We supply automation to machine builders, who fit it into their own production lines for screw vacuum pumps. They want finished rotors moved between machines from above, so please design a six-axis handling robot on a raised gantry track, complete with its gripper.

1. Volume is 300 complete units a year, at a cost to make of no more than €95,000 each.
2. We are a fabrication and machining shop. We have no gear grinder, and our lathes take about 1 m between centres.
3. Payload is 210 kg at the tool flange, gripper included. Reach is 3,100 mm from the upright axis to the wrist centre.
4. The rotor is steel, about 75 kg, 180 mm across and 955 mm long. It may be held only by its two 45 mm journals, which are 130 and 83 mm long with their centres about 790 mm apart.
5. The robot must set the rotor's axis down 1.65 m above the floor, 1.5 m to either side of the track's middle, and repeat within ±0.2 mm.
6. It must be able to turn a full circle about its upright axis, so that the rotor can be swung past obstacles either way.
7. Travel along the track is at least 5 m, at 1.3 m/s or more. An overrun at full speed must not wreck the track.
8. The roof carries nothing. Between the supports we need 4 m of free floor and 2 m of headroom.
9. The whole unit weighs no more than 7.5 t.
10. The rotor must not fall, nor the arm sink, when air or power fails.
11. The tool flange follows ISO 9409-1-160 with six M10 threads, because customers change grippers. Supply is 400 V three-phase and air at 6 bar. The control cabinet stands apart and is ordered separately.
12. It works in halls at 5 to 40 °C, in oil mist.

## Design

**What the arm has to hold**

The worst static case is the arm stretched out level. The centre of gripper and rotor lies about 0.3 m beyond the flange. I estimate 220 kg for the link arm, 180 kg for the arm with its motors and 100 kg for the wrist.

- Shoulder: 9.81 × (210 × 3.30 + 100 × 2.7 + 180 × 1.5 + 220 × 0.65) = 13.5 kN m
- Elbow: 9.81 × (210 × 1.94 + 100 × 1.35 + 180 × 0.15) = 5.6 kN m
- Wrist tilt, payload alone: 9.81 × 210 × 0.54 = 1.1 kN m

**Standing on the track or hanging from it**

A hanging robot needs its beam above it. For the same shoulder height, 3,475 mm, its base face would be at 4,150 mm and the posts about 4.26 m tall instead of 2.16 m. At equal section they would be more than seven times softer sideways. I stand the robot upright on a carriage and let it lean over the edge.

Two needs fix the base face at 2,800 mm. The link arm stops 5° above level, so with the tool straight down and 1.5 m out, the lowest rotor axis is at 1,489 mm. A track 200 mm higher misses the 1.65 m set-down height. The lowest screw heads under the beam are at 2,167 mm, so a track 200 mm lower misses the headroom.

**Beam stiffness against the 7.5 t limit**

Two box girders, 250 × 450 × 10 mm and 7.8 m long, are joined by seven cross ties and stand on two posts 5,830 mm apart. Walls of 16 mm would add about 950 kg and take the unit past 7.5 t.

At full stretch the overturning moment is about 16 kN m, or 25 kN up and down on rails 650 mm apart. With half the moving weight, the front girder carries 34 kN. It sags about 1.8 mm at mid-span, at only 30 MPa, so stiffness governs. The sag repeats with the pose, but the time to settle must be tested.

The seats for rails and rack are milled after welding. Size 55 profile rails carry four blocks, and a 55 mm steel plate joins these to the robot.

**Track drive and overrun**

A servomotor drives a 25-tooth, module 4 pinion through a 12:1 gearbox. At 1.4 m/s the motor turns at 3,210 rpm. The gearbox's 700 N m give 14 kN at the 50 mm pitch radius. A jack screw sets the mesh.

At 1.5 m/s about 1,825 kg would carry 2.05 kJ, the motor's spinning rotor about 0.3 kJ, and the drive adds 14 kN × 48 mm = 0.67 kJ. Two 1,400 J shock absorbers at each end take 2.8 kJ, about 0.2 kJ too little, so the track's top speed is 1.4 m/s.

**Shoulder and elbow**

One size of large motor, 36 N m, serves the track and the three main axes. At the shoulder it gives 36 × 267 × 0.9 = 8.65 kN m through a cycloidal reducer, which is not enough for 13.5. I could fit a larger motor and reducer, or balance the arm. An oil cylinder with two gas accumulators pulls with 230 bar × 1,810 mm² at a lever of 198 mm, which is 8.2 kN m. That leaves 5.3 kN m for the drive. With the link arm upright and the arm level behind it, cylinder and load pull the same way, but 0.9 + 5.6 = 6.5 kN m is still under 8.65, and the common motor stays. The cost target decides this: a larger motor would bring a larger reducer, and an amplifier and spares of its own. At 260 bar the barrel's 8 mm wall sees 112 MPa.

The elbow drive is rated at 6.8 kN m against 5.6.

Base, column and link arm are ductile iron sand castings. The arm is cast aluminium, because iron would weigh 2.6 times as much with the same walls. At 300 a year sand patterns suit these sizes, and their main machined faces get 3 mm of stock.

**A full turn with a hard stop**

A fixed stop would end the turn at ±161°. Here a dog under the column picks up a loose ring at that angle and drags it 26° further, onto a rubber buffer at ±187°. The working range is ±185°.

The A1 spur pair sits before the 53:1 reducer. Its 0.24 mm of backlash, at a radius of 121 mm, shrinks to 0.12 mm at full reach.

**Wrist motors behind the elbow**

Motors in the wrist would put 33 kg at 1.4 m, or 450 N m more on the elbow, and their cables would have to pass the A4 joint. I place them behind the elbow and drive through three concentric shafts.

| Axis | Rated torque | Static load |
|---|---|---|
| A4 | 1.6 kN m | 1.1 kN m, wrist bent square |
| A5 | 1.7 kN m | 1.1 kN m |
| A6 | 1.1 kN m | mostly inertia, about 20 kg m² |

The shafts are 1.2 to 1.6 m long, beyond the lathes, so they are sawn from stock, their grooves milled and their seats ground. Spur teeth are finish-hobbed, hardened and run in as pairs. Bevel pairs and reducers are bought.

**Holding a rotor by two journals**

Two grippers hang under an aluminium beam, and their fingers close 820 mm apart, inside both journals. In each, a 110 mm piston pulls a wedge whose slots move both jaws together, so the rotor is centred. Two separate cylinders would not keep the jaws in step.

Air gives 0.6 × 9,190 = 5.5 kN at the piston. Allowing for friction I count on 2 kN a jaw. The 30° vees need about 320 N a jaw to carry half the rotor.

If air fails, a check valve on the gripper traps it. Springs are the second line. To hold the rotor twice over without friction they must give 2 × 320 × 40/25 = 1,024 N. Four of 2.2 mm wire would give 410 N, which is only 410 × 25/40 = 256 N a jaw. Four of 3 mm wire would reach the force, but in their 20 mm pockets they would be stressed to about 1,050 MPa with the jaws open. So each pocket takes two springs, one inside the other, of 2.5 and 1.8 mm shot-peened valve spring wire. The four pairs give 4 × (173 + 87) = 1,040 N, and stay below 940 MPa; their fatigue life at that stress is still to be worked out. With the jaws open they push back with 1.8 kN, against 5.5 kN of air.

Jaws, fingers and wedges are investment cast, then milled. Bodies and beam plates are milled aluminium.

**Cables and hose**

An energy chain feeds the carriage. The cable set rises through the hollow A1 reducer to a mast, which gives it 700 mm to twist in, or 264° a metre. The tool's hose runs over the arm through a spring guide that pays out 450 mm.

**Assembly and service**

1. Weld posts and beam, mill the seats, and fit rails, carriage and drive.
2. Join base, A1 reducer and column, then add link arm and arm with their reducers and motors.
3. Fit the wrist housing, shafts and neck, then the rear wheels, motor plate and wrist motors, then the tilting frame.
4. Fit the counterbalance, gauges, tool and hoses.

Each gear space has its own plugs, and a gauge cartridge zeroes each axis. The long shafts are in one piece, so the motor plate and rear wheels must come off before the wrist does.

**Check against the brief**

- Payload 210 kg: met on static torque. Gripper and rotor weigh about 185 kg. At top speed the motors hold only 40% of rated torque without end, so full speed is for short moves.
- Reach 3,100 mm: met. The link arm has 1,356 mm between its axes, and at its 5° limit the level reach is 350 + 1,350.8 + 1,400.6 = 3,101 mm. With 1,350 mm it would be 3,095 mm, 5 mm short.
- Journals only: met, 36 mm fingers close on journals 130 and 83 mm long.
- Set-down at 1.65 m: met, 1,489 mm is possible.
- ±0.2 mm: to be tested.
- Full circle: met, 370°.
- Travel and speed: met, 5.6 m, and 1.3 m/s with the arm folded, which stays clear of the 1.4 m/s limit below.
- Track overrun: missed while the arm reaches out. At 1.4 m/s the absorbers must take 1.79 + 0.26 + 0.67 = 2.72 kJ of their 2.8, which is close for an estimated mass, so the moving parts must be weighed before this is tested. But even if they brake evenly, at 1.4² / (2 × 0.048) = 20.4 m/s², an arm stretched out sideways would load A1 with 1,620 kg m × 20.4 m/s² = 33 kN m, 2.6 times its peak rating, and one stretched upward would load the shoulder with 1,376 kg m × 20.4 m/s² = 28 kN m, 1.6 times its peak, so full-speed travel needs the arm folded. The stops take at least 2.72 kJ / 48 mm = 57 kN, and their strength and the posts' must be calculated. The arm's rubber buffers stop reduced speed only; a strike at full speed can break the stops behind them. The cabinet is to be ordered with safety-rated monitoring that holds the track to 1.4 m/s, or less as the arm reaches out in any direction, and slows each arm axis ahead of its buffers; the lower speeds have to be worked out. The converter board on the column, which alone tells the cabinet the arm's angles, must be safety-rated too, and its circuit for that has to be worked out.
- Free floor and headroom: met, 4,450 mm between foot plates and 2,167 mm high. The roof carries nothing.
- Mass: not shown yet. The estimate, 6.8 t, is within a tenth of the limit, so the pieces' masses have to be added up.
- Air or power failure: check valves, springs that by the sum above hold the rotor twice over, and a brake in every motor are there; to be tested. The motor's maker must confirm the brake torque: the shoulder needs 6,500 / 267 = 24 N m.
- Flange and supplies: met for 400 V, 6 bar and six M10 threads on a 160 mm circle. The flange's rim is 204 mm where the standard has 200, and must be turned down.
- Oil mist and temperature: missed by the main axes' natural rubber buffers and the EPDM grommet and hose bands, which swell in oil and must become nitrile rubber. The gear spaces have lip seals; to be tested.
- Own shop: no gear is ground and nothing over 1 m turned. Who mills the 7.8 m beam and grinds the long shafts has to be settled.
- Cost: not costed; the parts list must be priced against €95,000. Two motor sizes for seven axes, sand castings and unground teeth serve it.

Two limits remain. The hose bends tightly at the ends of the wrist's range, and the controller must bar the A5 and A6 pairs at which the beam would meet the arm. Before release, the bend must be compared with the conduit's least radius, and those pairs listed.

The model that follows doesn't yet have the safety-rated converter board, the lower track speeds, the monitoring that slows each arm axis ahead of its buffers, the 200 mm flange rim or the nitrile rubber buffers, grommet and hose bands. We won't release the robot until all five are settled.

design.py (build123d, millimetres) builds the pieces and their assembly, and ends with product, the parts list, where each made piece names the folder of its shop programs. Part 1 of 6:

FILE: design.py
"""Six-axis handling robot (210 kg, 3100 mm) on a gantry track, with a twin gripper for screw rotors."""
import functools
import math
from bisect import bisect
from collections import defaultdict, namedtuple
from itertools import accumulate

from build123d import *


def polar(r, angle):
    return r * math.cos(math.radians(angle)), r * math.sin(math.radians(angle))


def circle(d, count, start=0):
    return [polar(d / 2, start + k * 360 / count) for k in range(count)]


def corners(w, h, x=0, y=0):
    return [(x + i * w / 2, y + j * h / 2) for i, j in ((1, 1), (-1, 1), (-1, -1), (1, -1))]


def row(pitch, count, x=0, y=0):
    return [(x + (k - (count - 1) / 2) * pitch, y) for k in range(count)]


Bolts = namedtuple("Bolts", "spots d grip length")
Gear = namedtuple("Gear", "module teeth width thinner", defaults=[0])
Motor = namedtuple("Motor", "label square length spigot shaft reach key bolts kg")
Reducer = namedtuple("Reducer", "label flange body length rim pins ring throw cranks post hole stage case carrier kg")
PITCH = {3: 0.5, 4: 0.7, 5: 0.8, 6: 1, 8: 1.25, 10: 1.5, 12: 1.75, 14: 2, 16: 2, 20: 2.5, 24: 3}
CLEAR = {3: 3.4, 4: 4.5, 5: 5.5, 6: 6.6, 8: 9, 10: 11, 12: 13.5, 14: 15.5, 16: 17.5, 20: 22, 24: 25}
HEAD = {3: 5.5, 4: 7, 5: 8.5, 6: 10, 8: 13, 10: 16, 12: 18, 14: 21, 16: 24}
SINK = {3: 6.5, 4: 8, 5: 10, 6: 11, 8: 15, 10: 18, 12: 20, 14: 23, 16: 26}
PLAY, PRESS, SNUG, GRIP = 0.06, 0.04, 0.012, 0.025  # on the diameter: slip fit, press fit, bearing seat or shaft end (k5), and a gear's bore on that
SLIP, RELIEF, BACKLASH = 0.013, 0.1, 0.04  # a ground shaft that a bearing slides over (g5), and between its seats; what each gear's teeth are thinned by
# Spur teeth are finish-hobbed before hardening and run in as pairs, for want of a gear grinder
A1_THINNER, REAR_THINNER = 0.16, 0.1  # the large wheels grow in the quench, and their teeth are hobbed so much thinner again
STOCK, FINE_STOCK = 3, 1  # machining stock on sand castings, and on investment castings
CIRCLIPS = {12: (11.5, 1, 1.8), 15: (14.3, 1, 2.2), 30: (28.6, 1.5, 3.5), 45: (42.5, 1.75, 4.7)}  # DIN 471 by shaft: groove, thickness, width
SHIMS, SHIM_T = {12: 18, 15: 21, 30: 42}, 1  # DIN 988; those behind the mitre gears are picked to set the mesh

# Axes. In each link's frame x runs along the link, y to the robot's left.
BASE_Z, SHOULDER_X, SHOULDER_Z, LINK, ARM, ARM_Z, HAND = 2800, 350, 675, 1356, 1400, -41, 240
POSE = {"A1": -60, "A2": -37, "A3": 100, "A4": 0, "A5": 27, "A6": 32}
RANGE = {"A1": (-185, 185), "A2": (-140, -5), "A3": (-120, 155), "A4": (-350, 350), "A5": (-122.5, 122.5), "A6": (-350, 350)}
TRAVEL = (-5000, 600)

# Gantry and track, from the middle of the robot's base face
TRACK_X, TRACK_L, GAUGE = -2045, 7800, 650
GIRDER_W, GIRDER_H, GIRDER_WALL, GIRDER_Z = 250, 450, 10, -375
GIRDER_TOP, GIRDER_FOOT, GIRDER_SIDE = GIRDER_Z + GIRDER_H / 2, GIRDER_Z - GIRDER_H / 2, (GAUGE + GIRDER_W) / 2
TIE_W, TIE_H, TIE_WALL, TIE_Z, TIE_PITCH = 200, 100, 8, -520, 1200
POST_X, POST_W, POST_WALL, POST_PLATE, HEAD_L = 870, 580, 10, 20, 1580
POSTS = (POST_X, 2 * TRACK_X - POST_X)
POST_SIDE_T, GUSSET_L, GUSSET_Y, FOOT_L = 15, 390, 370, 1380  # the foot has gussets like the head's, with anchors on both sides of each
ANCHORS = [p for x in (500, 630) for y in (GUSSET_Y - 45, GUSSET_Y + 45) for p in corners(2 * x, 2 * y)]  # M24
POST_H = BASE_Z + GIRDER_FOOT - 2 * POST_PLATE
NUT_BAR_Y, NUT_BAR_BOLTS = 405, Bolts(row(100, 5, -550) + row(100, 5, 550), 20, POST_PLATE + GIRDER_WALL, 60)
HEAD_BOLTS = NUT_BAR_BOLTS._replace(spots=[(x, s * NUT_BAR_Y) for s in (1, -1) for x, _ in NUT_BAR_BOLTS.spots])
FASCIA_L, FASCIA_Y, FASCIA_TOP, FASCIA_FOOT, FASCIA_T, FASCIA_BOLT_Z = 1300, 700, 25, -475, 3, -530
FASCIA_BOLTS = Bolts(row(300, 5), 10, FASCIA_T, 16)
STAYS, STAY_BOLTS = (-450, 450), Bolts([(0, 410)], 10, 6, 16)
GUARD_X, GUARD_H, GUARD_EDGE, CHEEK_AT = 1470, 440, 35, -275
RAIL_X, RAIL_L, RAIL_W, RAIL_H, SEAT_H = -2230, 6660, 53, 44, 30
RAIL_Z = GIRDER_TOP + SEAT_H
RAIL_TAIL = 40  # at the far end the rails run on under the blocks while the shock absorbers are pressed home
SHOULDER_H = 6  # rails and rack lie against shoulders, milled with their seats when the beam is welded
RAIL_PITCH, BLOCK_L = 120, 166
RAIL_BOLTS = Bolts(row(RAIL_PITCH, 56), 14, 24, 45)
SEAT_BARS, SEAT_L, SEAT_BOLTS = row(14 * RAIL_PITCH, 4), 1670, RAIL_BOLTS._replace(spots=row(RAIL_PITCH, 14))  # four bars under each rail
RACK_X, RACK_Y, RACK_TEETH, RACK_H = -2885, -230, 459, 39
RACK_STEP, RACK_BOLT_Y = 128, -22
RACK_BOLTS, RACK_BARS = Bolts(row(RACK_STEP, 45, 0, RACK_BOLT_Y), 8, 29, 40), row(15 * RACK_STEP, 3)
STOP_X, STOP_T, STOP_Z = (-5925, 1130), 20, -25
DAMPER_D, DAMPER_BOLTS, STOP_RIBS = 45, Bolts(corners(60, 60), 8, 12, 30), [s * GAUGE / 2 + y for s in (1, -1) for y in (-95, 95)]
CARRIAGE, CARRIAGE_T, CARRIAGE_SKIN = (-830, 450, 900), 50, 2.5  # between its milled faces, and what these take off each side
BLOCKS, BLOCK_BOLTS = corners(600, GAUGE, -150), Bolts(corners(75, 75), 12, 36, 50)
TRACK_PINION = Gear(4, 25, 36)
DRIVE_AT, DRIVE_Z, DRIVE_REACH, DRIVE_RATIO = (-675, RACK_Y + TRACK_PINION.module * TRACK_PINION.teeth / 2), 105, 240, 12
DRIVE_BOLTS, CABLE_HOLE = Bolts(corners(180, 150), 12, 14, 30), (-690, 90)
DRIVE_NOSE, DRIVE_W, JACK_Y, JACK_Z, JACK_W, JACK_BOLTS = 120, 160, 110, 24, 30, Bolts(row(44, 2), 10, 38, 55)  # a jack screw sets the pinion's mesh
CARRIAGE_HOLES = corners(1254, 760, sum(CARRIAGE[:2]) / 2) + corners(1254, 160, sum(CARRIAGE[:2]) / 2, 120)  # tooling holes

# Motors and reducers
BIG = Motor("AC servomotor 400 V, 36 Nm at 24.5 A, 7 kW at 3000 rpm, 4500 rpm at most, with shaft seal, 24 V brake and resolver",
            180, 270, 130, 32, 50, 10, Bolts(circle(200, 4, 45), 12, 16, 35), 25)
SMALL = Motor("AC servomotor 400 V, 9 Nm at 8.2 A, 2.8 kW at 4500 rpm, 6000 rpm at most, with shaft seal, 24 V brake and resolver",
              126, 238, 110, 19, 40, 6, Bolts(circle(145, 4, 45), 8, 12, 25), 11)
REDUCERS = {
    "A1": Reducer("hollow cycloidal reducer 5000 Nm 53:1", 484, 410, 160, (25, 50), 52, 178, 2.2, 122, (140, 100, 12), 47, 1,
                  Bolts(circle(450, 20, 9), 12, 25, 45), Bolts(circle(290, 12, 15), 16, 30, 55), 125),
    "A2": Reducer("cycloidal reducer 267:1, 9700 Nm at 5 rpm, 7000 Nm at 15 rpm", 420, 340, 150, (20, 55), 52, 148, 1.8, 85, (113, 86, 8.5), 17, 87 / 17,
                  Bolts(circle(392, 20, 9), 12, 55, 80), Bolts(None, 16, 105, 130), 92),
    "A3": Reducer("cycloidal reducer 252:1, 6800 Nm at 5 rpm, 4900 Nm at 15 rpm", 326, 270, 125, (20, 50), 52, 117, 1.4, 68, (84, 56, 12), 17, 82 / 17,
                  Bolts(circle(299, 16, 11.25), 12, 30, 55), Bolts(circle(180, 12, 15), 16, 30, 55), 46),
    "A4": Reducer("hollow cycloidal reducer 1600 Nm 71:1", 238, 196, 90, (12, 34), 40, 85, 1.3, 55, (62, 42, 12), 16, 1.75,
                  Bolts(circle(219, 12, 15), 8, 13, 30), Bolts(circle(144, 12, 15), 8, 20, 35), 17),
    "A5": Reducer("cycloidal reducer 1700 Nm 145:1", 222, 184, 95, (59, 77), 40, 80, 1.2, 45, (60, 46, 13), 10, 3.625,
                  Bolts(circle(204, 16, 11.25), 8, 18, 35), Bolts(None, 10, 68, 80), 15),
    "A6": Reducer("cycloidal reducer 1100 Nm 95:1", 210, 176, 75, (6, 32), 40, 76, 1.1, 44, (55, 36, 13), 10, 2.35,
                  Bolts(circle(194, 12, 15), 6, 14, 25), Bolts(circle(122, 12, 15), 8, 9, 20), 11),
}
DOWEL_D, DOWELS = 12, {"A2": circle(226, 3, 60), "A4": circle(144, 3), "A5": circle(114, 3, 90)}  # where friction alone is under the peak torque

# Base
BASE_W, BASE_FOOT, BASE_H, BASE_DECK = 830, 30, 225, 30
BASE_BOLTS = Bolts(corners(750, 590) + corners(590, 750), 24, BASE_FOOT - 2, 60)
BASE_EARTH, POST_EARTH = (-385, 230), (0, GIRDER_SIDE + 38)
BOX_X, BOX_W, BOX_H, PANEL_X, PANEL_Z, PANEL_T = (-365, -250), 280, 310, -380, 130, 4
LID_BOLTS, PANEL_BOLTS = Bolts(corners(70, 250), 6, PANEL_T, 16), Bolts(corners(250, 90), 6, PANEL_T, 16)
TUBE_D, TUBE_SEAT, TUBE_TOP, HANGER_BOLTS = 90, 92, 452, Bolts(row(60, 2), 6, 6, 16)
DRAIN_AT, SUMP_D, SUMP_H = (0, -64), 44, 4  # the A1 oil runs down round the cable tube into a sump in the deck, whose plug is reached from below
# A1's trailing stop: a dog under the column meets the nose of a loose ring at 161 degrees, and drags it on to a buffer at 187
TRAIL_D, TRAIL_Z, TRAIL_T, TRAIL_SWING, TRAIL_R, NOSE_W = 392, 199, 20, 26, 270, 40  # ring, dog and buffers
DOG_R, DOG_H, DOG_ANGLE, DOG_BOLTS = (207, 242), 29, 19, Bolts([polar(225, a) for a in (171, 189)], 12, 35, 55)

# Rotating column
RING_D, RING_Z, DECK_Z = 486, BASE_H + REDUCERS["A1"].rim[1], 440
A1_PINION, A1_WHEEL, A1_WHEEL_Z, A1_MOTOR_ANGLE, A1_MOTOR_Z = Gear(2.5, 20, 22), Gear(2.5, 97, 20, A1_THINNER), 391, 105, 478
A1_MOTOR_AT = polar(A1_WHEEL.module * (A1_WHEEL.teeth + A1_PINION.teeth) / 2, A1_MOTOR_ANGLE)
WHEEL_BOLTS = Bolts(circle(140, 6), 8, 11, 20)
LINK_Y, A2_MOTOR_Y = -235, -20
CHEEK_Y = LINK_Y + REDUCERS["A2"].rim[1]
WEB_Y = CHEEK_Y + 29
WEB_ROWS = [(-517, 580, 615, 16, 3), (-495, 542, 652, 22, 4), (-447, 515, 668, 25, 5), (-350, 450, 660, 25, 5), (-240, 385, 662, 25, 5),
            (-90, 375, 680, 25, 5), (30, 375, 718, 25, 5), (120, 370, 790, 25, 5), (240, 368, 850, 25, 5), (350, 412, 870, 25, 5), (470, 500, 830, 25, 5)]
HAUNCH_ROWS = [(60, -140, 140, 30, 2.4), (150, -172, 168, 54, 2.6), (230, -170, 120, 54, 2.8), (310, -170, 45, 38, 3), (390, -168, -45, 18, 3), (420, -160, -100, 8, 2.5)]
A2_STOP_R, A2_LUG, A2_STOPS = 248, -156, (-2, -165)
A2_BUTTRESS = [(214, 20), (A2_STOP_R + 28, 20), (A2_STOP_R + 28, 40), (170, 136)]  # backs the front stop along the cheek's rim
DECK_PLUGS = [(-125, 10), (-70, -85), (95, 10)]  # filler, vent and level of the A1 oil
TOOLING_D, WEB_HOLES = 8.5, [(-290, 470), (60, 640), (615, 686)]  # tooling holes
BUFFER_D, BUFFER_H, PAD_Y = 44, 25, -116

# Counterbalance, along x from its rear pivot: 176 bar with the link arm upright, and 0.18 l of oil in reserve; with it level 230 bar (256 in a quick move) and 8.2 kN m
PIVOT, CRANK, BALANCE_Y = (-447, 597), 205, -310
EYE_D, EYE_W, EYE_FLAT, PIVOT_PIN, ROD_PIN = 140, 84, 75, 50, 35
BARREL_D, BARREL_BORE, BARREL_END, ROD_D, ROD_L, ROD_EYE = 76, 60, 384, 36, 430, 86
PIVOT_GROOVE, ROD_GROOVE, GROOVE_DEPTH = 120, 20, 2  # for the set screws, from the pins' heads
MANIFOLD_T, MANIFOLD_END, BULB_Z, GLAND_BOLTS = 50, 145, 113, Bolts(circle(104, 4, 45), 10, 20, 40)
DISC_Z = -86  # a rupture disc under the gland guards the accumulators against overfilling
BAND_W, BAND_T, PISTON_BANDS, GLAND_BANDS, METAL_GAP = 5.6, 1.5, (3, 23.4), (-11, 16), 0.5  # rings of guide tape keep steel off steel
CUP_T, CUP_W, PISTON_CUP, GLAND_CUP, WIPER, PORT_RING = 5, 8, 12, 2, (44, 28, 32), 1.5  # U-cups and wiper in closed grooves, ISO 5597

# Link arm: x, outer y, inner y, half width, fullness
ELBOW_Y, LINK_WALL, LINK_DISC, LINK_FLANGE, RECESS_D = -225, 13, 420, 40, 250
HUB_D, HUB_Y, A3_GAUGE = 346, -221, (186, -45)  # the elbow's hub shrouds the A3 reducer's rim; the gauge boss on the link's head, by radius and angle
LINK_ROWS = [(-70, -345, -240, 190, 5), (40, -405, -240, 202, 5), (150, -450, -243, 194, 5), (350, -473, -250, 163, 5), (600, -472, -248, 138, 5),
             (856, -452, -238, 128, 5), (1086, -418, -232, 133, 5), (1256, -362, -230, 158, 5), (1356, -334, -230, 176, 5),
             (1426, -316, -230, 162, 5), (1481, -301, -230, 124, 4.5), (1517, -290, -231, 72, 4), (1532, -282, -234, 20, 3)]
SCOOP = [(-62, 150), (5, 110), (50, 55), (70, -40), (52, -120), (10, -215)]
LUG_Y, CLEVIS, EAR_R, A3_STOP_R, A3_STOPS = -365, 50, 60, 208, (-9, 44)
A3_FOOT_W, A3_FOOT_H = 90, 36  # spreads the A3 stop lug into the wall, and passes under the arm's buffers
LUG_HOLES = [polar(A2_STOP_R, A2_LUG), (0, CRANK + 37)]  # tooling holes

# Arm: x, underside, top, half width, fullness
ARM_REAR, ARM_PLATE, ARM_FRONT, ARM_D, ARM_WALL, A3_MOTOR_Y = -199, 18, 760, 240, 11, 75
ARM_BACK, ARM_SEAT_Y = ARM_REAR + ARM_PLATE, ELBOW_Y + REDUCERS["A3"].rim[1]
ARM_ROWS = [(ARM_BACK - STOCK, -207, 153, 138, 5), (0, -197, 166, 138, 4.5), (160, -184, 141, 134, 3.6), (260, -175, 115, 129, 3), (380, -166, 96, 124, 2.5),
            (520, -160, 84, 121, 2.15), (650, -161, 79, 120, 2), (ARM_FRONT + STOCK, -161, 79, 120, 2)]
PAD_Z, PAD_X = 181, (-156, 209)
PLATE_BOLTS = Bolts([(s * y, z) for s in (1, -1) for y, z in ((55, 125), (116, -50), (100, -160))], 10, ARM_PLATE, 40)
PLATE_DOWEL_D, PLATE_DOWELS, PLATE_PLUGS = 6, row(254, 2, 0, -20), [(0, 122), *row(184, 2, 0, -100)]  # filler, level and drain of the gear case
A4_PINION, A4_WHEEL, WRIST_PINION, WRIST_WHEEL = Gear(2, 21, 18), Gear(2, 66, 18, REAR_THINNER), Gear(2, 40, 14), Gear(2, 66, 14, REAR_THINNER)
PINION_HUB, PINION_Z, PINION_BOLT, PULLER_HOLES = 36, 9, Bolts([(0, 0)], 6, 14, 30), circle(90, 2, 90)
REAR_STAGES = {"A4": (A4_PINION, A4_WHEEL, -90, -138.5), "A5": (WRIST_PINION, WRIST_WHEEL, 51.5, -159), "A6": (WRIST_PINION, WRIST_WHEEL, 128.5, -179)}
BULKHEAD_X, BULKHEAD_HOLE, TAIL_X, FLOAT = -118, 54, -190, 3  # the rear bearings of the A4 and A6 shafts; their outer rings slide as the aluminium arm warms
SHAFTS = {"A4": (45, 35, -142.5, 1036), "A5": (30, 20.16, -162.5, 1369), "A6": (15, 0, -193, 1449.5)}  # outside, bore (A5's as in 1 3/16 inch tube), rear and front end
STEADIES = {"A5": (480,), "A6": (350, 850)}  # bushes that keep the inner shafts from whirling; each tube is filled with oil between its seals
TUBE_SEAL, NEEDLES = (30, 37, 4), (21, 16)  # in both ends of the A4 and of the A5 tube
KEY_W, KEY_SEAT, KEY_L = 5, 3, {"Key": 10, "Long key": 14}  # DIN 6885; the long one drives the spur gears on A6's thin shafts

# Wrist, from its centre
A4_FACE, NECK_HALF, KNUCKLE_D, NECK_ROOT, A5_PILOT = -270, 47, 140, 130, 74
HOUSING_L = ARM + A4_FACE - REDUCERS["A4"].rim[1] - ARM_FRONT
HOUSING_BOLTS, HOUSING_SEAT_D = Bolts(circle(170, 12, 15), 10, 23, 40), 190  # their heads lie on a turned seat
NECK_ROWS = [(-256, -52, 52, 63, 2.4), (-208, -49, 49, 61, 2.6), (-150, -46, 46, 54, 3), (-95, -45, 45, 49, 3.2), (-26, -45, 45, 48, 3.2)]
COLLAR_BOLTS, COLLAR_SLOT = Bolts([polar(89, a) for a in (30, 150)], 5, 3, 12), 22
COLLAR_Z, MOULD_WALL, DRAFT = (-10, 70), 3, 0.0125  # the mouldings' wall, and their draft as a slope
SLEEVE_D, SLEEVE_END, SLEEVE_BEARINGS = 70, -47, (-258, -60)
NOSE_X, NOSE_BOLT, PLUG_D, PLUG_X = 42, Bolts([(0, 0)], 5, 1.2, 12), 30, (55, 67)  # the A6 shaft is located in the knuckle's front wall
SEAL_BOSS_D, SEAL_BOSS_Y = 92, -55
BIG_MITRE, SMALL_MITRE, BIG_HUB, SMALL_HUB = Gear(2.5, 26, 10), Gear(2, 21, 8), (44, 46), (26, 29)
DRUM_D, DRUM_Y, DOME_Y, SIDE_Y, COVER_H, FORK = 240, 106, 186, -117, 42, (SEAL_BOSS_Y - 2, 51)
TRAIN_X, TRAIN_Y, TRAIN_GEAR, IDLER, SEAT_6001 = 110, -132, Gear(2, 28, 14), Gear(2, 27, 14), 12.01
TRAIN_HUB, IDLER_BEARINGS, SPACER_L = (40, -6), (-2, 8), 8
SHANK_D, SHANK_L = 16, 28  # the idler pin's press fit in the swing frame
OVAL = [(-95, 0), (-70, 58), (0, 83), (75, 70), (140, 52), (158, 0)]
COVER_BOLTS = Bolts([(x, s * z) for s in (1, -1) for x, z in ((-70, 39), (-3, 69), (71, 57), (139, 36))], 6, 30, 40)
TRUNNION_BOLTS, CARTRIDGE_BOLTS = Bolts(circle(74, 4, 45), 5, 8, 16), Bolts(circle(60, 4, 45), 5, 8, 16)
VISOR, VISOR_SCREWS, VISOR_TURN, VISOR_RIM, VISOR_BOLT = (-19, 37), (-15, 85), 45, 20, Bolts([(0, 0)], 4, 2.5, 10)
YOKE, WRIST_BUFFER_H = [(77, 19, 8), (112, 66, 12)], 5  # the swing frame's slanted faces, whose buffers meet the neck 1.5 degrees past A5's range
FORK_ROWS = [(10, -112, 100, 76, 118, 5), (45, -116, 104, 78, 114, 4.5), (80, -118, 105, 80, 108, 4), (115, -118, 105, 86, 106, 3.3),
             (145, -113, 105, 100, 107, 2.6), (170, -107, 105, 104, 106, 2.15), (196, -105, 105, 105, 105, 2)]  # x, both sides, half height at each, fullness
FORK_GAP, FORK_BLEND, KNUCKLE_ROOM, CAP_SCREWS = -73, 24, 160, Bolts(circle(206, 8), 4, 30, 40)
A6_FACE, A6_D = 222, 210
A6_SEAT = A6_FACE - REDUCERS["A6"].rim[1]
TOOL_BOLTS, TOOL_PILOT, TOOL_DOWEL = Bolts(circle(160, 6, 30), 10, 16, 30), 100, [(80, 0)]  # ISO 9409-1-160-6-M10

# Zeroing: at these angles, and at 0 of the track, a gauge pushes each cartridge's sprung feeler into a dimple in the next link
ZERO = {"A1": 0, "A2": -120, "A3": 85, "A4": 0, "A5": 0, "A6": 0}
GAUGE_D, STUD_H, HOLDER_BOLTS = 12, 21, Bolts(row(16, 2, -60), 5, 10, 20)
REACH = {"Short gauge cartridge": 12.5, "Gauge cartridge": 53, "Long gauge cartridge": 112}
GAUGE_GAP = {"Short gauge cartridge": 1, "Gauge cartridge": 4, "Long gauge cartridge": 4}  # under the feeler at rest; the two longer ones stand on cast seats
GAUGES = {"track": "Long gauge cartridge", "A1": "Gauge cartridge", "A2": "Long gauge cartridge", "A3": "Gauge cartridge",
          "A4": "Short gauge cartridge", "A5": "Gauge cartridge", "A6": "Short gauge cartridge"}

# Tool, from the flange's face: x along the beam, z up
BEAM_L, BEAM_W, BEAM_H, BEAM_Z, BEAM_T, BEAM_HOLES = 1280, 300, 74, -93, 12, row(55, 19)
DECK_L, DECK_W, DECK_T = BEAM_L - 2 * BEAM_T, BEAM_W - 2 * BEAM_T, 15
DECK_BOLTS = Bolts(circle(226, 8, 22.5), 10, 16, 30)
SIDE_BOLTS, END_BOLTS = Bolts(row(275, 4) + row(1155, 2), 6, 5, 20), Bolts(row(90, 3), 6, 5, 20)
BAR_L, BAR_W, BAR_H, BAR_Y = 1200, 40, 45, 65
BAR_BOLTS = Bolts([(s * x, 0) for s in (1, -1) for x in (135, 300, 570)], 8, 6, 25)
WORK_X, GRIPPER_PITCH, SADDLE_T = -22, 910, 19
GRIPPER_Z = BEAM_Z - DECK_T - BAR_H - SADDLE_T
SADDLE_BOLTS, BODY_BOLTS = Bolts(corners(60, 2 * BAR_Y), 10, 8, 30), Bolts(corners(112, 140), 10, 66, 80)
BODY_W, BODY_L, BODY_H, BODY_STEP, BODY_TOP_L = 144, 280, 120, 50, 180
CYLINDER_D, CYLINDER_H, LID_T, PISTON_T, PISTON_ROD, PISTON_Z = 110, 50, 8, 14, 20, -10
PISTON_STROKE, JAW_STROKE, WEDGE_T, WEDGE_Z, JAW_PIN = 25, 20, 20, -66, (14, -104)
SPRING_SPOTS, SPRING_D, SPRING_WIRE, SPRING_Z = corners(80, 40), 19, 2.5, -116  # four pairs of springs keep the jaws shut with 1040 N when there is no air
INNER_SPRING_D, INNER_SPRING_WIRE = 12.8, 1.8
SPRING_L, VALVE_T, VALVE_BOLTS = PISTON_Z - PISTON_T - SPRING_Z, 22, Bolts([(14, -14), (-14, -42)], 5, 22, 30)
JAW_W, JAW_Y, JAW_Z, RIB_W, RIB_H, RIBS = 38, (3, 118), (-64, -142), 52, 8, (-78, -94, -110)
FINGER_X, FINGER_W, FINGER_Y, FINGER_L, FINGER_PLATE = 45, 36, (38, 84), 242, 15
JAW_BOLTS, FINGER_BOLTS = Bolts([(0, 68), (0, 100)], 10, FINGER_PLATE, 30), Bolts([(FINGER_X, FINGER_Y[0] + 12), (FINGER_X, FINGER_Y[1] - 12)], 10, FINGER_PLATE, 35)
ROTOR_Z, ROTOR_D, ROTOR_CORE, JOURNAL_D, VEE = -478, 180, 88, 45, 30
FINGER_TOP = GRIPPER_Z + JAW_Z[1] - FINGER_PLATE
INSERT_Y, INSERT_H, INSERT_BOLTS = 50, 50, Bolts(row(28, 2), 6, 22, 30)
ROTOR_FLIGHT = [(-345, 55), (-198, 68), (-52, 62), (52, 42), (108, 18), (142, 14), (172, 13), (202, 13), (231, 13), (258, 12)]  # each turn: place, width of land

# Hose pack
TRAY_T, TRAY_BOLTS = 6, Bolts([(x, y) for x in PAD_X for y in (-45, 45)], 10, 6, 25)
GUIDE_D, GUIDE_MOUTH, GUIDE_Y, GUIDE_H, GUIDE_X, COLLAR_T = 145, 116, 12, 92, (-30, 690), 60
GUIDE_BOLTS = Bolts(row(84, 2), 8, TRAY_T, 25)
HOSE_D, LOOP_D, CONDUIT_D, SET_D, BRANCH_D, CLAMP_H, CLAMP_W = 68, 53, 39, 31, 25, 52, 36
BRACKET_T, BRIDGE_TOP, BRIDGE_Y, BRIDGE_BOLTS, ELBOW_BOLTS = 6, 180, -470, Bolts(row(56, 2), 10, 6, 25), Bolts([(-8, 22), (-8, -22)], 8, 6, 20)
MAST_FOOT, MAST_Z = 640, 900  # the cable set twists along 700 mm of A1's axis, by 265 degrees a metre
CHAIN_LINKS, CHAIN_PITCH, CHAIN_W, CHAIN_H, CHAIN_WALL, CHAIN_BAR, CHAIN_BOLTS = 55, 66.5, 124, 58, 12, 3, Bolts(row(40, 2, 0, 80), 6, 3, 10)
INTERFACE_BOLTS, BOX_BOLTS = Bolts(row(72, 2), 6, 5, 16), Bolts(corners(140, 56), 5, 5, 10)
CASE_L, CASE_W, CASE_H, CASE_WALL, CASE_BOLTS, CASE_LID_BOLTS = 204, 140, 40, 6, Bolts(corners(140, 70), 5, 5, 16), Bolts(corners(190, 126), 4, 3, 12)
BOARD_L, BOARD_W, BOARD_Y, BOARD_Z, BOARD_BOLTS, BOARD_PLUGS = 176, 76, -17, 14, Bolts(corners(166, 48, 0, -7), 3, 1.6, 8), row(24, 7)


# ---------------------------------------------------------------- work planes and features
def fwd(x, y=0, z=0):
    return Plane((x, y, z), (0, 1, 0), (1, 0, 0))


def aft(x, y=0, z=0):
    return Plane((x, y, z), (0, 1, 0), (-1, 0, 0))


def left(y, x=0, z=0):
    return Plane((x, y, z), (1, 0, 0), (0, 1, 0))


def right(y, x=0, z=0):
    return Plane((x, y, z), (1, 0, 0), (0, -1, 0))


def up(z, x=0, y=0):
    return Plane((x, y, z), (1, 0, 0), (0, 0, 1))


def down(z, x=0, y=0):
    return Plane((x, y, z), (1, 0, 0), (0, 0, -1))


def spun(on, angle):
    return Plane(on.location * Rot(0, 0, angle))


CUT, CENTRE = Mode.SUBTRACT, [(0, 0)]
features = []  # the machined features of the piece that was built last, for its programs


def note(kind, **sizes):
    features.append(dict(kind=kind, **sizes))


def outline(points):
    """A face through (x, y) corners; a third number rounds that corner."""
    face = Face(Wire.make_polygon([p[:2] for p in points]))
    for x, y, radius in (p for p in points if len(p) > 2):
        face = face.fillet_2d(radius, [face.vertices().sort_by_distance((x, y, 0))[0]])
    return face


def prism(on, face, height, mode=Mode.ADD):
    extrude(on * face, height, dir=on.z_dir, mode=mode)


def pad(on, w, h, height, r=0, x=0, y=0, mode=Mode.ADD):
    prism(on, outline([(*p, r) if r else p for p in corners(w, h, x, y)]), height, mode)


def disc(d, x=0, y=0):
    return Face(Wire.make_circle(d / 2, up(0, x, y)))


def chamfered(profile):
    """(r, z) corners; a third number chamfers that corner."""
    out = []
    for before, p, after in zip(profile[-1:] + profile[:-1], profile, profile[1:] + profile[:1]):
        out += [tuple(p[i] + (q[i] - p[i]) * p[2] / math.dist(p[:2], q[:2]) for i in (0, 1)) for q in (before, after)] if len(p) > 2 else [p]
    return out


def revolved(profile):
    return Solid.revolve(Plane.XZ * outline(chamfered(profile)), 360, Axis.Z)


def turned(profile, on=Plane.XY, mode=Mode.ADD):
    revolve(on.location * (Plane.XZ * outline(chamfered(profile))), Axis(on.origin, on.z_dir), mode=mode)
    note("turned", profile=chamfered(profile))


def rounded(profile, on=Plane.XY, mode=Mode.ADD):
    """A body of revolution whose corners are rounded by their third number."""
    revolve(on.location * (Plane.XZ * outline(profile)), Axis(on.origin, on.z_dir), mode=mode)


def ring(d, hole, z0, z1, on=Plane.XY, mode=Mode.ADD):
    rounded([(hole / 2, z0), (d / 2, z0), (d / 2, z1), (hole / 2, z1)], on, mode)


def groove(d, floor, z0, z1):
    ring(max(d, floor) + (d > floor), min(d, floor) - (d < floor), z0, z1, mode=CUT)
    note("groove", d=d, floor=floor, z0=z0, z1=z1)


def clip_groove(d, z, way):
    """For a circlip that bears on z and lies beyond it, toward way."""
    floor, thickness, _ = CIRCLIPS[d]
    groove(d, floor, *sorted((z, z + way * (thickness + 0.1))))


def sunk(on, spots, profile):
    tool = revolved(profile)
    add([on.location * Pos(x, y) * tool for x, y in spots], mode=CUT)


def point(d):
    return d / 2 * math.tan(math.radians(20))


def drilled(on, spots, d, depth, blind=False, ream=False, above=0):
    sunk(on, spots, [(0, above), (d / 2, above), (d / 2, -depth), (0, -depth - point(d) * blind)])
    note("ream" if ream else "drill", on=on, spots=spots, d=d, depth=depth, blind=blind, above=above)


def spotted(on, spots, d, above):
    """Flat-bottomed counterbores down to the plane."""
    sunk(on, spots, [(0, above), (d / 2, above), (d / 2, 0), (0, 0)])
    note("spot", on=on, spots=spots, d=d, above=above)


def tapped(on, spots, d, depth, through=False, pitch=None, above=0):
    pitch = pitch or PITCH[d]
    core, deep = d - pitch, depth + 2 * pitch
    end = [(0, -depth)] if through else [(core / 2, -depth), (core / 2, -deep), (0, -deep - point(core))]
    sunk(on, spots, [(0, above), (d / 2, above), (d / 2, -depth)] + end)
    note("tap", on=on, spots=spots, d=d, depth=depth, pitch=pitch, blind=not through, above=above)


def threads(on, bolts, through=0):
    """The tapped holes of a bolted joint; on is the joint's face and looks toward the heads."""
    tapped(on, bolts.spots, bolts.d, through or math.ceil(bolts.length - bolts.grip + 1.5 * PITCH[bolts.d]), bool(through))


def clearance(on, bolts, sink=0):
    """Its clearance holes, counterbored by sink."""
    if sink:
        spotted(on.offset(bolts.grip), bolts.spots, SINK[bolts.d], sink)
    drilled(on.offset(bolts.grip), bolts.spots, CLEAR[bolts.d], bolts.grip)


def dowel_holes(on, spots, d=DOWEL_D):
    """A dowel is two diameters long, and stands one deep."""
    drilled(on, spots, d, d + 1, blind=True, ream=True)


def flipped(spots):
    return [(x, -y) for x, y in spots]


def bored(on, d, depth, cored=0, lead=0.8):
    """A machined bore with its lead-in; cored is the hole that is there before."""
    sunk(on, CENTRE, [(0, 0), *([(d / 2 + lead, 0)] if lead else []), (d / 2, -lead), (d / 2, -depth), (0, -depth)])
    note("bore", on=on, d=d, depth=depth, cored=cored, lead=lead)


def recessed(on, w, h, above):
    """An oblong machined face that ends inside the metal, with the cutter's corners."""
    pad(on, w, h, above, 10, mode=CUT)
    note("recess", on=on, w=w, h=h, above=above)


def faced(on, d, cored=0, above=STOCK + 1):
    """A round machined face on a casting."""
    ring(d, 0, 0, above, on, CUT)
    note("face", on=on, d=d, cored=cored, above=above)


def spigot(on, d, outer, above):
    """Stands on the plane, on a shoulder that is machined out to outer."""
    ring(outer + 20, d, 0, above, on, CUT)
    note("spigot", on=on, d=d, outer=outer, above=above)


def skimmed(on, w, h, above=STOCK + 2):
    """An oblong machined face on a casting."""
    pad(on, w, h, above, mode=CUT)
    note("skim", on=on, w=w, h=h, above=above)


def keyway(bore, width, z0, z1):
    reach = bore / 2 + 0.4 * width + 0.3
    pad(up(z0), reach, width, z1 - z0, x=reach / 2, mode=CUT)
    note("keyway", w=width, to=reach, z0=z0, z1=z1)


def slot(a, b, width):
    with BuildSketch() as shape:
        SlotCenterPoint(((a[0] + b[0]) / 2, (a[1] + b[1]) / 2), b, width)
    return shape.face()


def key_face(kind):
    return slot((0, (KEY_W - KEY_L[kind]) / 2), (0, (KEY_L[kind] - KEY_W) / 2), KEY_W)


def keyseat(d, z, kind="Key"):
    prism(fwd(d / 2 - KEY_SEAT, 0, z), key_face(kind), KEY_SEAT, CUT)
    note("keyseat", d=d, z=z, key=kind)


def flank(module, teeth, r, thinner=0):
    """Half the angle of an involute tooth at radius r."""
    involute = lambda a: math.tan(a) - a
    base = module * teeth / 2 * math.cos(math.radians(20))
    return math.degrees((math.pi / 2 - (BACKLASH + thinner) / module) / teeth + involute(math.radians(20)) - involute(math.acos(min(base / r, 1))))


def geared(blank, gear, z):
    """A turned blank with its involute teeth from z upward; one tooth lies on +x."""
    m, n = gear.module, gear.teeth
    root = m * (n / 2 - 1.25)
    foot = max(root + 0.2, m * n / 2 * math.cos(math.radians(20)))
    rising, falling = ([Vector(*polar(r, s * (flank(m, n, r, gear.thinner) + (r == root) * 9 / n))) for r in [root] + [foot + (tip(gear) - foot) * k / 4 for k in range(5)]] for s in (-1, 1))
    tooth = [Edge.make_line(*rising[:2]), Edge.make_spline(rising[1:]), Edge.make_line(rising[-1], falling[-1]), Edge.make_spline(falling[:0:-1]),
             Edge.make_line(*falling[1::-1]), Edge.make_line(falling[0], rising[0].rotate(Axis.Z, 360 / n))]
    rim = Wire([edge.rotate(Axis.Z, k * 360 / n) for k in range(n) for edge in tooth])
    rounded(chamfered([(root - 0.3, *p[1:]) if p[0] == tip(gear) else p for p in blank]))
    prism(up(z), Face(rim, [Wire.make_circle(root - 0.3)]), gear.width)
    note("turned", profile=chamfered(blank))
    note("teeth", gear=gear, z=z)


def tip(gear):
    return gear.module * (gear.teeth / 2 + 1)


def folded(path, thickness, width):
    """A strip along x, bent along the (y, z) corners of its middle line with an inner radius of 1.5 thicknesses."""
    with BuildSketch() as section:
        with BuildLine():
            FilletPolyline(*path, radius=2 * thickness)
        trace(line_width=thickness)
    prism(fwd(-width / 2), section.sketch, width)
    note("folded", path=path, thickness=thickness, width=width)


def station(x, y0, y1, half, n):
    """A casting's outline at x: y0 to y1 wide on the parting, half high to each side, with draft. n: 2 an ellipse, 6 nearly square."""
    y, wide, edges = (y0 + y1) / 2, (y1 - y0) / 2, []
    lean = min(math.tan(math.radians(1.5)) * half, 0.6 * wide) * min(n - 2, 1)
    for high in (half, -half):
        turns = [k * math.pi / 400 for k in range(401)]
        rise = [abs(math.sin(t)) ** (2 / n) if 0 < k < 400 else 0 for k, t in enumerate(turns)]
        fine = [Vector(x, y + (wide - lean * r) * math.copysign(abs(math.cos(t)) ** (2 / n), math.cos(t)), high * r) for t, r in zip(turns, rise)]
        run = [0, *accumulate((b - a).length for a, b in zip(fine, fine[1:]))]
        spots = [(bisect(run, s := run[-1] * k / 14) - 1, s) for k in range(1, 14)]
        points = [fine[0], *(fine[i] + (fine[i + 1] - fine[i]) * ((s - run[i]) / (run[i + 1] - run[i])) for i, s in spots), fine[-1]]
        ways = [Vector(0, -lean, way * high).normalized() * (run[-1] / 14) for way in (1, -1)]
        edges.append(Edge.make_spline(points, ways, parameters=list(range(15)), scale=False))
    return Wire(edges)


def lofted(rows, on=Plane.XY, count=24):
    """A smooth solid through the rows, which are first spread evenly on curves that don't overshoot."""
    steps = [math.hypot(b[0] - a[0], max(abs(v - u) for u, v in zip(a[1:4], b[1:4]))) for a, b in zip(rows, rows[1:])]
    rates = [[(v - u) / h for u, v in zip(a, b)] for a, b, h in zip(rows, rows[1:], steps)]
    slopes = [rates[0], *([2 * p * q / (p + q) if p * q > 0 else 0 for p, q in zip(a, b)] for a, b in zip(rates, rates[1:])), rates[-1]]
    wires = []
    for i in range(count):
        s, k = i * sum(steps) / (count - 1), 0
        while k < len(steps) - 1 and s > steps[k]:
            s, k = s - steps[k], k + 1
        t, h = s / steps[k], steps[k]
        wires.append(on * station(*((1 + 2 * t) * (1 - t) ** 2 * a + t * (1 - t) ** 2 * h * p + t * t * (3 - 2 * t) * b + t * t * (t - 1) * h * q
                                    for a, b, p, q in zip(rows[k], rows[k + 1], slopes[k], slopes[k + 1]))))
    return Solid.make_loft(wires)


def inset(rows, wall):
    return [(x, y0 + wall, y1 - wall, half - wall, n) for x, y0, y1, half, n in rows]


def boss(on, d, height, edge=4, mode=Mode.ADD):
    """A round cast boss with 2 degrees of draft; d is at its top."""
    rounded([(0, 0), (d / 2 + 0.035 * height, 0), (d / 2, height, edge), (0, height)], on, mode)


def block(on, w, h, height, r=8, mode=Mode.ADD):
    """An oblong cast boss with 2 degrees of draft; w and h are at its top."""
    grow = 0.07 * height
    loft([on * outline([(*p, r + grow / 2) for p in corners(w + grow, h + grow)]), on.offset(height) * outline([(*p, r) for p in corners(w, h)])], mode=mode)


# ---------------------------------------------------------------- castings
def stop_seat(centre, radius, angle, y, way):
    """The seat of a buffer on a circle about a level axis; it looks along the circle."""
    (x, z), (u, w) = polar(radius, angle), polar(way, angle + 90)
    return Plane((centre[0] + x, y, centre[1] + z), (0, 1, 0), (u, 0, w))


SHOULDER = (SHOULDER_X, SHOULDER_Z)
A2_SEATS = [stop_seat(SHOULDER, A2_STOP_R, a, -206, way) for a, way in zip(A2_STOPS, (-1, 1))]
A3_SEATS = [stop_seat((0, 0), A3_STOP_R, a, -186, way) for a, way in zip(A3_STOPS, (-1, 1))]
A1_SEATS = [Plane(Rot(0, 0, s * TRAIL_SWING) * side(s * (NOSE_W / 2 + BUFFER_H), TRAIL_R, TRAIL_Z + TRAIL_T).location) for s, side in ((1, right), (-1, left))]
A5_SEATS = [Plane(((YOKE[0][0] + YOKE[1][0]) / 2, 0, s * (YOKE[0][1] + YOKE[1][1]) / 2), (0, 1, 0), (YOKE[0][1] - YOKE[1][1], 0, s * (YOKE[1][0] - YOKE[0][0]))) for s in (1, -1)]
A1_MOTOR_SEAT = spun(up(A1_MOTOR_Z, *A1_MOTOR_AT), A1_MOTOR_ANGLE)
BOX_MID, HAUNCH, PIVOT_SEAT = sum(BOX_X) / 2, Plane(Pos(0, 0, 343) * Rot(0, -15, 0)), right(BALANCE_Y + EYE_W / 2 + 1, *PIVOT)
DOG_SEAT, HOLDER_SEATS = down(BASE_H + REDUCERS["A1"].rim[0]), {"A4": down(0.5 - ARM_D / 2, A4_FACE + 9), "A6": down(-A6_D / 2 - 0.5, HAND - 6)}
GAUGE_SEATS = {"track": up(CARRIAGE_SKIN, -575, -GAUGE / 2 - 33), "A1": up(388, BOX_MID, 125), "A2": left(WEB_Y + 24, 128, 845), "A3": right(ELBOW_Y - 42, LINK + polar(*A3_GAUGE)[0], polar(*A3_GAUGE)[1]),
               "A5": right(-106, -108), **{axis: seat.offset(HOLDER_BOLTS.grip) for axis, seat in HOLDER_SEATS.items()}}
BRIDGE_SEAT, CASE_SEAT, MAST_SEAT = left(PAD_Y, -435, 610), Plane((-275, PAD_Y, 560), (-1, 0, 0), (0, 1, 0)), left(PAD_Y, 0, MAST_FOOT)
COLUMN_PADS = [(BRIDGE_SEAT, 90, 50), (CASE_SEAT, 170, 100), (MAST_SEAT, 90, 50)]
LINK_CLAMPS = [right(-478, 240), Plane(right(-432, 1026).location * Rot(0, 9, 0))]
ARM_CLAMPS = [spun(down(-176, 300), -140), spun(down(-207, -110), 180)]
HANGER_SEAT = spun(down(BASE_H - BASE_DECK, -82), 90)
ELBOW_SEAT, INTERFACE_SEAT, A3_LUG = right(-130, 370, 40), left(126, 540, ARM_Z), left(-164, LINK - A3_STOP_R)


def radial(centre, radius, angle, y):
    """A seat that looks outward from a level axis."""
    x, z = polar(1, angle)
    return Plane((centre[0] + radius * x, y, centre[1] + radius * z), (0, 1, 0), (x, 0, z))


# Fillers and drains of the gear oil, and the set screws of the counterbalance's pins
A2_PLUGS, A3_PLUGS = [radial(SHOULDER, 183, a, -108) for a in (55, -55)], [radial((0, 0), 176, a, -108) for a in (78, 102)]
A5_PLUG, A6_PLUG = up(DOME_Y - DRUM_Y), down(2 - A6_D / 2, 149)
PIVOT_LOCK, ROD_LOCK = radial(PIVOT, PIVOT_PIN / 2 - GROOVE_DEPTH, 90, BALANCE_Y - EYE_W / 2 - 1 + PIVOT_GROOVE), radial((0, CRANK), ROD_PIN / 2 - GROOVE_DEPTH, 45, LUG_Y + ROD_GROOVE)


def notch(axis):
    """The face under a cartridge's feeler, in the frame of the link that has it."""
    frames = {"track": Pos(-RAIL_X - SEAT_BARS[2][0], GAUGE / 2, SEAT_H - RAIL_Z), "A2": Rot(0, -ZERO["A2"], 0) * Pos(-SHOULDER_X, 0, -SHOULDER_Z), "A3": Rot(0, -ZERO["A3"], 0) * Pos(-LINK, 0),
              "A6": fwd(A6_FACE).location.inverse()}
    return Plane(frames.get(axis, Pos()) * GAUGE_SEATS[axis].offset(-REACH[GAUGES[axis]] - GAUGE_GAP[GAUGES[axis]]).location)


def dimple(on):
    drilled(on, CENTRE, 6, 1.5, blind=True)


def gauge_hole(axis, wall):
    tapped(GAUGE_SEATS[axis], CENTRE, GAUGE_D, 12, pitch=1)
    drilled(GAUGE_SEATS[axis], CENTRE, 10.2, wall)


def set_screw_hole(tip, wall):
    drilled(tip.offset(wall), CENTRE, CLEAR[8], wall - 16, blind=True)
    tapped(tip.offset(16), CENTRE, 8, 16, True)


def clamp_bolts(d):
    return Bolts([(0, s * (max(d, SET_D) / 2 + 15)) for s in (1, -1)], 6, 14, 20)


def pyramid(levels):
    loft([up(z) * outline([(*p, r) for p in corners(w, w)]) for z, w, r in levels], ruled=True)


@functools.cache
def base_body():
    with BuildPart() as body:
        block(up(-STOCK), BASE_W - 2, BASE_W - 2, BASE_FOOT + STOCK, 70)
        pyramid([(BASE_FOOT - 2, 728, 271), (200, 424, 200)])
        boss(up(190), 396, BASE_H + STOCK - 190)
        block(up(BASE_FOOT - 2, BOX_MID - 2), BOX_X[1] - BOX_X[0], BOX_W, BOX_H + STOCK + 2 - BASE_FOOT, 14)
        pad(fwd(PANEL_X, 0, PANEL_Z), BOX_W - 2, 128, 24, 9)
        for seat in A1_SEATS:
            lug = seat.offset(-23).origin
            pad(Plane((lug.X, lug.Y, 90), seat.x_dir), 48, 46, 153, 4)
    return body.part


@functools.cache
def base_room():
    with BuildPart() as room:
        pyramid([(-STOCK, 690, 255), (BASE_FOOT - 4, 686, 253), (165, 436, 194), (BASE_H - BASE_DECK - STOCK, 350, 166)])
        ring(TUBE_D - 10, 0, 150, BASE_H + STOCK)
        pad(up(40, BOX_MID), 84, BOX_W - 56, BOX_H + STOCK - 40, 12)
        pad(aft(BOX_MID, 0, PANEL_Z), BOX_W - 64, 96, 90, 12)
        pad(fwd(BOX_MID, 0, 100), BOX_W - 70, 100, 130, 12)
        for s in (1, -1):  # fork pockets
            for y in (BASE_W / 2, -BOX_W / 2 - 16):
                prism(right(y), outline([(s * 85, 160, 8), (s * 170, 160, 14), (s * 222, 85, 8), (s * 137, 85, 14)]), BASE_W / 2 - BOX_W / 2 - 16)
    return room.part


def make_base():
    with BuildPart() as base:
        add(base_body())
        add(base_room(), mode=CUT)
        skimmed(down(0), BASE_W + 10, BASE_W + 10)
        faced(down(BASE_H - BASE_DECK), 330, TUBE_D - 10)
        faced(up(BASE_H + STOCK - 1), 410, 330, 2)
        bored(up(BASE_H + STOCK - 1), 2 * hub(REDUCERS["A1"]) + PLAY, STOCK - 1, TUBE_D - 10, 0.5)
        clearance(down(BASE_H), REDUCERS["A1"].carrier)
        spigot(up(TRAIL_Z), TRAIL_D, 432, BASE_H + STOCK - TRAIL_Z)
        for seat in A1_SEATS:
            tapped(seat, CENTRE, 10, 18)
        bored(up(BASE_H), TUBE_SEAT, BASE_DECK + 1, TUBE_D - 10)
        bored(up(BASE_H, *DRAIN_AT), SUMP_D, SUMP_H, lead=0)
        tapped(up(BASE_H - SUMP_H, *DRAIN_AT), CENTRE, 16, BASE_DECK - SUMP_H, True, 1.5)
        spotted(up(BASE_BOLTS.grip), BASE_BOLTS.spots, 48, 3)
        drilled(down(0), BASE_BOLTS.spots, CLEAR[BASE_BOLTS.d], BASE_FOOT)
        spotted(up(BASE_BOLTS.grip), [BASE_EARTH], 26, 3)
        tapped(up(BASE_BOLTS.grip), [BASE_EARTH], 8, 14)
        skimmed(up(BOX_H, BOX_MID), 130, BOX_W + 10)
        threads(up(BOX_H, BOX_MID), LID_BOLTS)
        tapped(notch("A1").offset(-STUD_H), CENTRE, 8, 12)
        threads(aft(PANEL_X, 0, PANEL_Z), PANEL_BOLTS)
        threads(HANGER_SEAT, HANGER_BOLTS)
    return base.part


@functools.cache
def column_body():
    with BuildPart() as body:
        rounded([(0, RING_Z - STOCK), (RING_D / 2, RING_Z - STOCK), (RING_D / 2, 385, 50), (185, DECK_Z, 70), (0, DECK_Z)])
        for x, y in circle(RING_D + 4, 20):  # scallops between the bolts
            boss(up(RING_Z - STOCK, x, y), 32, 40, 10, CUT)
        add(lofted(WEB_ROWS, right(WEB_Y)))
        add(lofted(HAUNCH_ROWS, HAUNCH, 12))
        pad(spun(GAUGE_SEATS["A1"].offset(-26), 158), 150, 44, 26, 20, -53)
        for seat, w, h in COLUMN_PADS:
            block(seat.offset(-24), w, h, 24)
        rounded([(0, -STOCK), (222, -STOCK), (222, 55, 8), (185, 55), (184, 122, 30), (126, 130, 12), (122, A2_MOTOR_Y - CHEEK_Y + STOCK), (0, A2_MOTOR_Y - CHEEK_Y + STOCK)],
                left(CHEEK_Y, *SHOULDER))
        block(A1_MOTOR_SEAT.offset(-100), 176, 184, 100 + STOCK, 34)
        boss(right(WEB_Y, *PIVOT), 112, WEB_Y - BALANCE_Y - EYE_W / 2 - 1 + STOCK)
        boss(right(WEB_Y + 24, 150, 828), 88, 48, 12)
        pad(up(884, SHOULDER_X, -122), 110, 108, 18, 12)  # a foot for the mill's table
        for angle, way in zip(A2_STOPS, (1, -1)):
            pad(spun(right(WEB_Y + 15, *SHOULDER), angle), 62, 40, 95, 6, A2_STOP_R - 3, way * 20)
        prism(spun(right(WEB_Y + 15, *SHOULDER), A2_STOPS[0]), outline(A2_BUTTRESS), WEB_Y + 15 - CHEEK_Y + STOCK)
    return body.part

@functools.cache
def column_rooms():
    with BuildPart() as lower:
        rounded([(0, RING_Z - STOCK), (201, RING_Z - STOCK), (201, 298), (210, 304), (210, 372, 20), (165, 418, 30), (0, 418)])
        boss(up(380, *A1_MOTOR_AT), 116, A1_MOTOR_Z - 370)
        add(lofted([(140, -128, 130, 26, 2.4), (230, -130, 92, 36, 2.6), (300, -130, 26, 22, 2.6), (345, -130, -24, 12, 2.6)], HAUNCH, 8))
    with BuildPart() as upper:
        rounded([(0, -STOCK), (166, -STOCK), (166, 20), (172, 26), (172, 100, 18), (105, 108, 10), (78, 135, 10), (60, 135), (52, 148), (0, 148)], left(CHEEK_Y, *SHOULDER))
    with BuildPart() as pivot:
        ring(PIVOT_PIN - 6, 0, -120, STOCK, PIVOT_SEAT)
    return [lower.part, upper.part, pivot.part]


def make_column():
    a1, a2 = REDUCERS["A1"], REDUCERS["A2"]
    with BuildPart() as column:
        add(column_body())
        add(column_rooms(), mode=CUT)
        faced(down(RING_Z), RING_D + 4, 400)
        bored(down(RING_Z), a1.body, 30, 400)
        threads(down(RING_Z), a1.case)
        skimmed(A1_MOTOR_SEAT, 200, 200)
        bored(A1_MOTOR_SEAT, BIG.spigot, 5, 116)
        threads(A1_MOTOR_SEAT, BIG.bolts)
        bored(up(A1_MOTOR_Z), 110, A1_MOTOR_Z - DECK_Z - 2, 100, 0)
        bored(up(DECK_Z + 2), 110, 14, lead=0)
        bored(up(DECK_Z - 12), TUBE_D + 4, 12, lead=0)
        faced(right(CHEEK_Y, *SHOULDER), a2.flange + 4, 322)
        bored(right(CHEEK_Y, *SHOULDER), a2.body, 25, 330)
        drilled(right(CHEEK_Y, *SHOULDER), a2.case.spots, CLEAR[a2.case.d], a2.case.grip)
        faced(left(A2_MOTOR_Y, *SHOULDER), 250)
        bored(left(A2_MOTOR_Y, *SHOULDER), BIG.spigot, 26)
        threads(left(A2_MOTOR_Y, *SHOULDER), BIG.bolts)
        faced(PIVOT_SEAT, 120)
        bored(PIVOT_SEAT, PIVOT_PIN, 72, PIVOT_PIN - 6)
        drilled(right(WEB_Y - 80), WEB_HOLES, TOOLING_D, 110)
        tapped(up(DECK_Z), DECK_PLUGS, 16, 22, True, 1.5)
        for seat in A2_PLUGS:
            tapped(seat, CENTRE, 16, 13, True, 1.5, 3)
        set_screw_hole(PIVOT_LOCK, 35)
        for seat in A2_SEATS:
            tapped(seat, CENTRE, 10, 18)
        for (seat, _, _), bolts in zip(COLUMN_PADS, (BRIDGE_BOLTS, CASE_BOLTS, BRIDGE_BOLTS)):
            threads(seat, bolts)
        gauge_hole("A1", 26)
        gauge_hole("A2", 48)
    return column.part


@functools.cache
def link_body():
    with BuildPart() as body:
        add(lofted(LINK_ROWS, count=36))
        rounded([(0, -STOCK), (LINK_DISC / 2, -STOCK), (LINK_DISC / 2, LINK_FLANGE, 8), (0, LINK_FLANGE)], right(LINK_Y))
        rounded([(0, -STOCK), (HUB_D / 2, -STOCK), (HUB_D / 2 - 1, 22), (150, 32), (0, 32)], right(ELBOW_Y, LINK))
        rounded([(0, 4), (EAR_R, 4, 6), (EAR_R, LINK_Y - LUG_Y, 14), (0, LINK_Y - LUG_Y)], right(LINK_Y, 0, CRANK))
        pad(right(LINK_Y - 6), 116, 70, 112, 0, 0, CRANK - 37)
        lug = spun(right(LINK_Y - 3), A2_LUG)
        prism(lug, outline([(180, -72), (A2_STOP_R + 23, -22, 12), (A2_STOP_R + 23, 22, 12), (180, 72)]), 36)
        pad(lug.offset(-46), 42, 40, 56, 8, A2_STOP_R)
        pad(left(-250), 44, 40, 86 + STOCK, 8, LINK - A3_STOP_R)
        pad(left(-250), 44, A3_FOOT_W, A3_FOOT_H, 16, LINK - A3_STOP_R)
        rounded([(0, -36), (27, -36, 6), (27, 0, 15), (0, 0)], GAUGE_SEATS["A3"])
        pad(notch("A2").offset(-20), 26, 26, 20, 8)
        for seat in LINK_CLAMPS:
            block(seat.offset(-26), 56, 124, 26)
    return body.part


@functools.cache
def link_room():
    with BuildPart() as room:
        add(lofted([(x, y0, min(y1, limit), half, n) for (x, y0, y1, half, n), limit in zip(inset(LINK_ROWS[:8], LINK_WALL), (-282, -282, -280, 0, 0, 0, 0, -266))]))
        ring(2 * EAR_R, 0, 0, 250, right(LINK_Y, 0, CRANK), CUT)  # the clevis's ears are solid
        scoop = Face(Wire([Edge.make_spline([Vector(p) for p in SCOOP]), *Wire.make_polygon([SCOOP[-1], (-90, -215), (-90, 215), (-62, 215), SCOOP[0]], close=False).edges()]))
        prism(right(LINK_Y - LINK_FLANGE - 1), scoop, 210)
        rounded([(0, 0), (RECESS_D / 2 - 4, 0, 8), (RECESS_D / 2, 140), (0, 140)], right(ELBOW_Y - REDUCERS["A3"].carrier.grip - STOCK, LINK))
        prism(right(BALANCE_Y + CLEVIS / 2), outline([(-90, 140), (70, 140, 30), (134, 240), (134, 280), (-90, 280)]), CLEVIS)
    return room.part


def make_link_arm():
    with BuildPart() as link:
        add(link_body())
        add(link_room(), mode=CUT)
        faced(left(LINK_Y + STOCK - 1), LINK_DISC + 4, 280, 2)
        bored(left(LINK_Y + STOCK - 1), 2 * hub(REDUCERS["A2"]) + PLAY, STOCK - 1, lead=0.5)
        threads(left(LINK_Y), carrier_bolts(REDUCERS["A2"]), LINK_FLANGE + 16)
        dowel_holes(left(LINK_Y), DOWELS["A2"])
        faced(left(ELBOW_Y + STOCK - 1, LINK), HUB_D + 4, 220, 2)
        bored(left(ELBOW_Y + STOCK - 1, LINK), 2 * hub(REDUCERS["A3"]) + PLAY, STOCK - 1, lead=0.5)
        clearance(right(ELBOW_Y, LINK), REDUCERS["A3"].carrier, STOCK + 1)
        faced(right(LUG_Y, 0, CRANK), 56, above=20)
        bored(right(LUG_Y, 0, CRANK), ROD_PIN, 99)
        set_screw_hole(ROD_LOCK, 45)
        skimmed(A3_LUG, 46, 42)
        for seat in LINK_CLAMPS:
            threads(seat, clamp_bolts(HOSE_D))
        gauge_hole("A3", 42)
        dimple(notch("A2"))
        drilled(right(LUG_Y), LUG_HOLES, TOOLING_D, 180)
    return link.part


@functools.cache
def arm_body():
    with BuildPart() as body:
        add(lofted(ARM_ROWS, Plane.XZ))
        boss(right(-84), HUB_D, -84 - HUB_Y + STOCK, 2)
        lips = [[(*polar(math.hypot(r, t), angle + s * math.degrees(math.atan2(t, r))), *edge) for r, t, *edge in ((168, 0), (234, 0), (234, 26, 4), (248, 26, 8))]
                for angle, s in zip(A3_STOPS, (-1, 1))]  # they shield the buffers
        prism(right(-96), outline([*lips[0], (*polar(278, sum(A3_STOPS) / 2), 240), *lips[1][::-1]]), 114)
        for x in PAD_X:
            pad(up(100, x), 44, 130, PAD_Z + STOCK - 100, 10)
        for seat in ARM_CLAMPS:
            pad(seat.offset(-26), 44, 100, 26, 8)
        pad(INTERFACE_SEAT.offset(-26), 100, 44, 26, 8)
        pad(ELBOW_SEAT.offset(-110), 72, 78, 110, 8)
    return body.part


def motor_spot(axis):
    pinion, wheel, angle, _ = REAR_STAGES[axis]
    y, z = polar(wheel.module * (pinion.teeth + wheel.teeth) / 2, angle)
    return y, z + ARM_Z


@functools.cache
def arm_room():
    with BuildPart() as room:
        add(lofted(inset([(-100, -203, 160, 138, 4.8), *ARM_ROWS[1:-1], (ARM_FRONT - 32, -161, 79, 120, 2)], ARM_WALL), Plane.XZ))
        pad(fwd(ARM_BACK - STOCK, 0, -27), 238, 322, 66, 70)  # the gear case behind the bulkhead
        for y, z in PLATE_BOLTS.spots:
            prism(fwd(ARM_BACK - STOCK), slot((y, z), (1.2 * y, 1.2 * z), 26), 66, CUT)
        boss(left(-150), 290, 66, 10, CUT)
        boss(right(150), 268, 150 - A3_MOTOR_Y + 30, 10, CUT)
        ring(134, 0, ARM_FRONT - 40, ARM_FRONT + STOCK, fwd(0, 0, ARM_Z))
        ring(2 * tip(A4_WHEEL) + 10, 0, ARM_BACK, BULKHEAD_X, fwd(0, 0, ARM_Z))
        boss(fwd(BULKHEAD_X, 0, ARM_Z), 88, 26, 3, CUT)
        ring(BULKHEAD_HOLE, 0, ARM_BACK, -90, fwd(0, 0, ARM_Z))
    return room.part


@functools.cache
def arm_pockets():
    with BuildPart() as pockets:
        boss(left(ARM_SEAT_Y - STOCK), 258, -96 - ARM_SEAT_Y + STOCK, 3)
        ring(HUB_D - 24, 0, 0, ARM_SEAT_Y - HUB_Y, left(HUB_Y - STOCK))
        boss(right(150), 246, 150 - A3_MOTOR_Y - STOCK, 3)
        a, b = A3_STOPS[0] + 8, A3_STOPS[1] - 8
        prism(right(-135), outline([(*polar(r, angle), 7) for r, angle in ((186, a), (228, a), (240, (a + b) / 2), (228, b), (186, b), (198, (a + b) / 2))]), 75)
    return pockets.part


BULKHEAD_SEAL = aft(BULKHEAD_X + 12 + FLOAT, 0, ARM_Z)
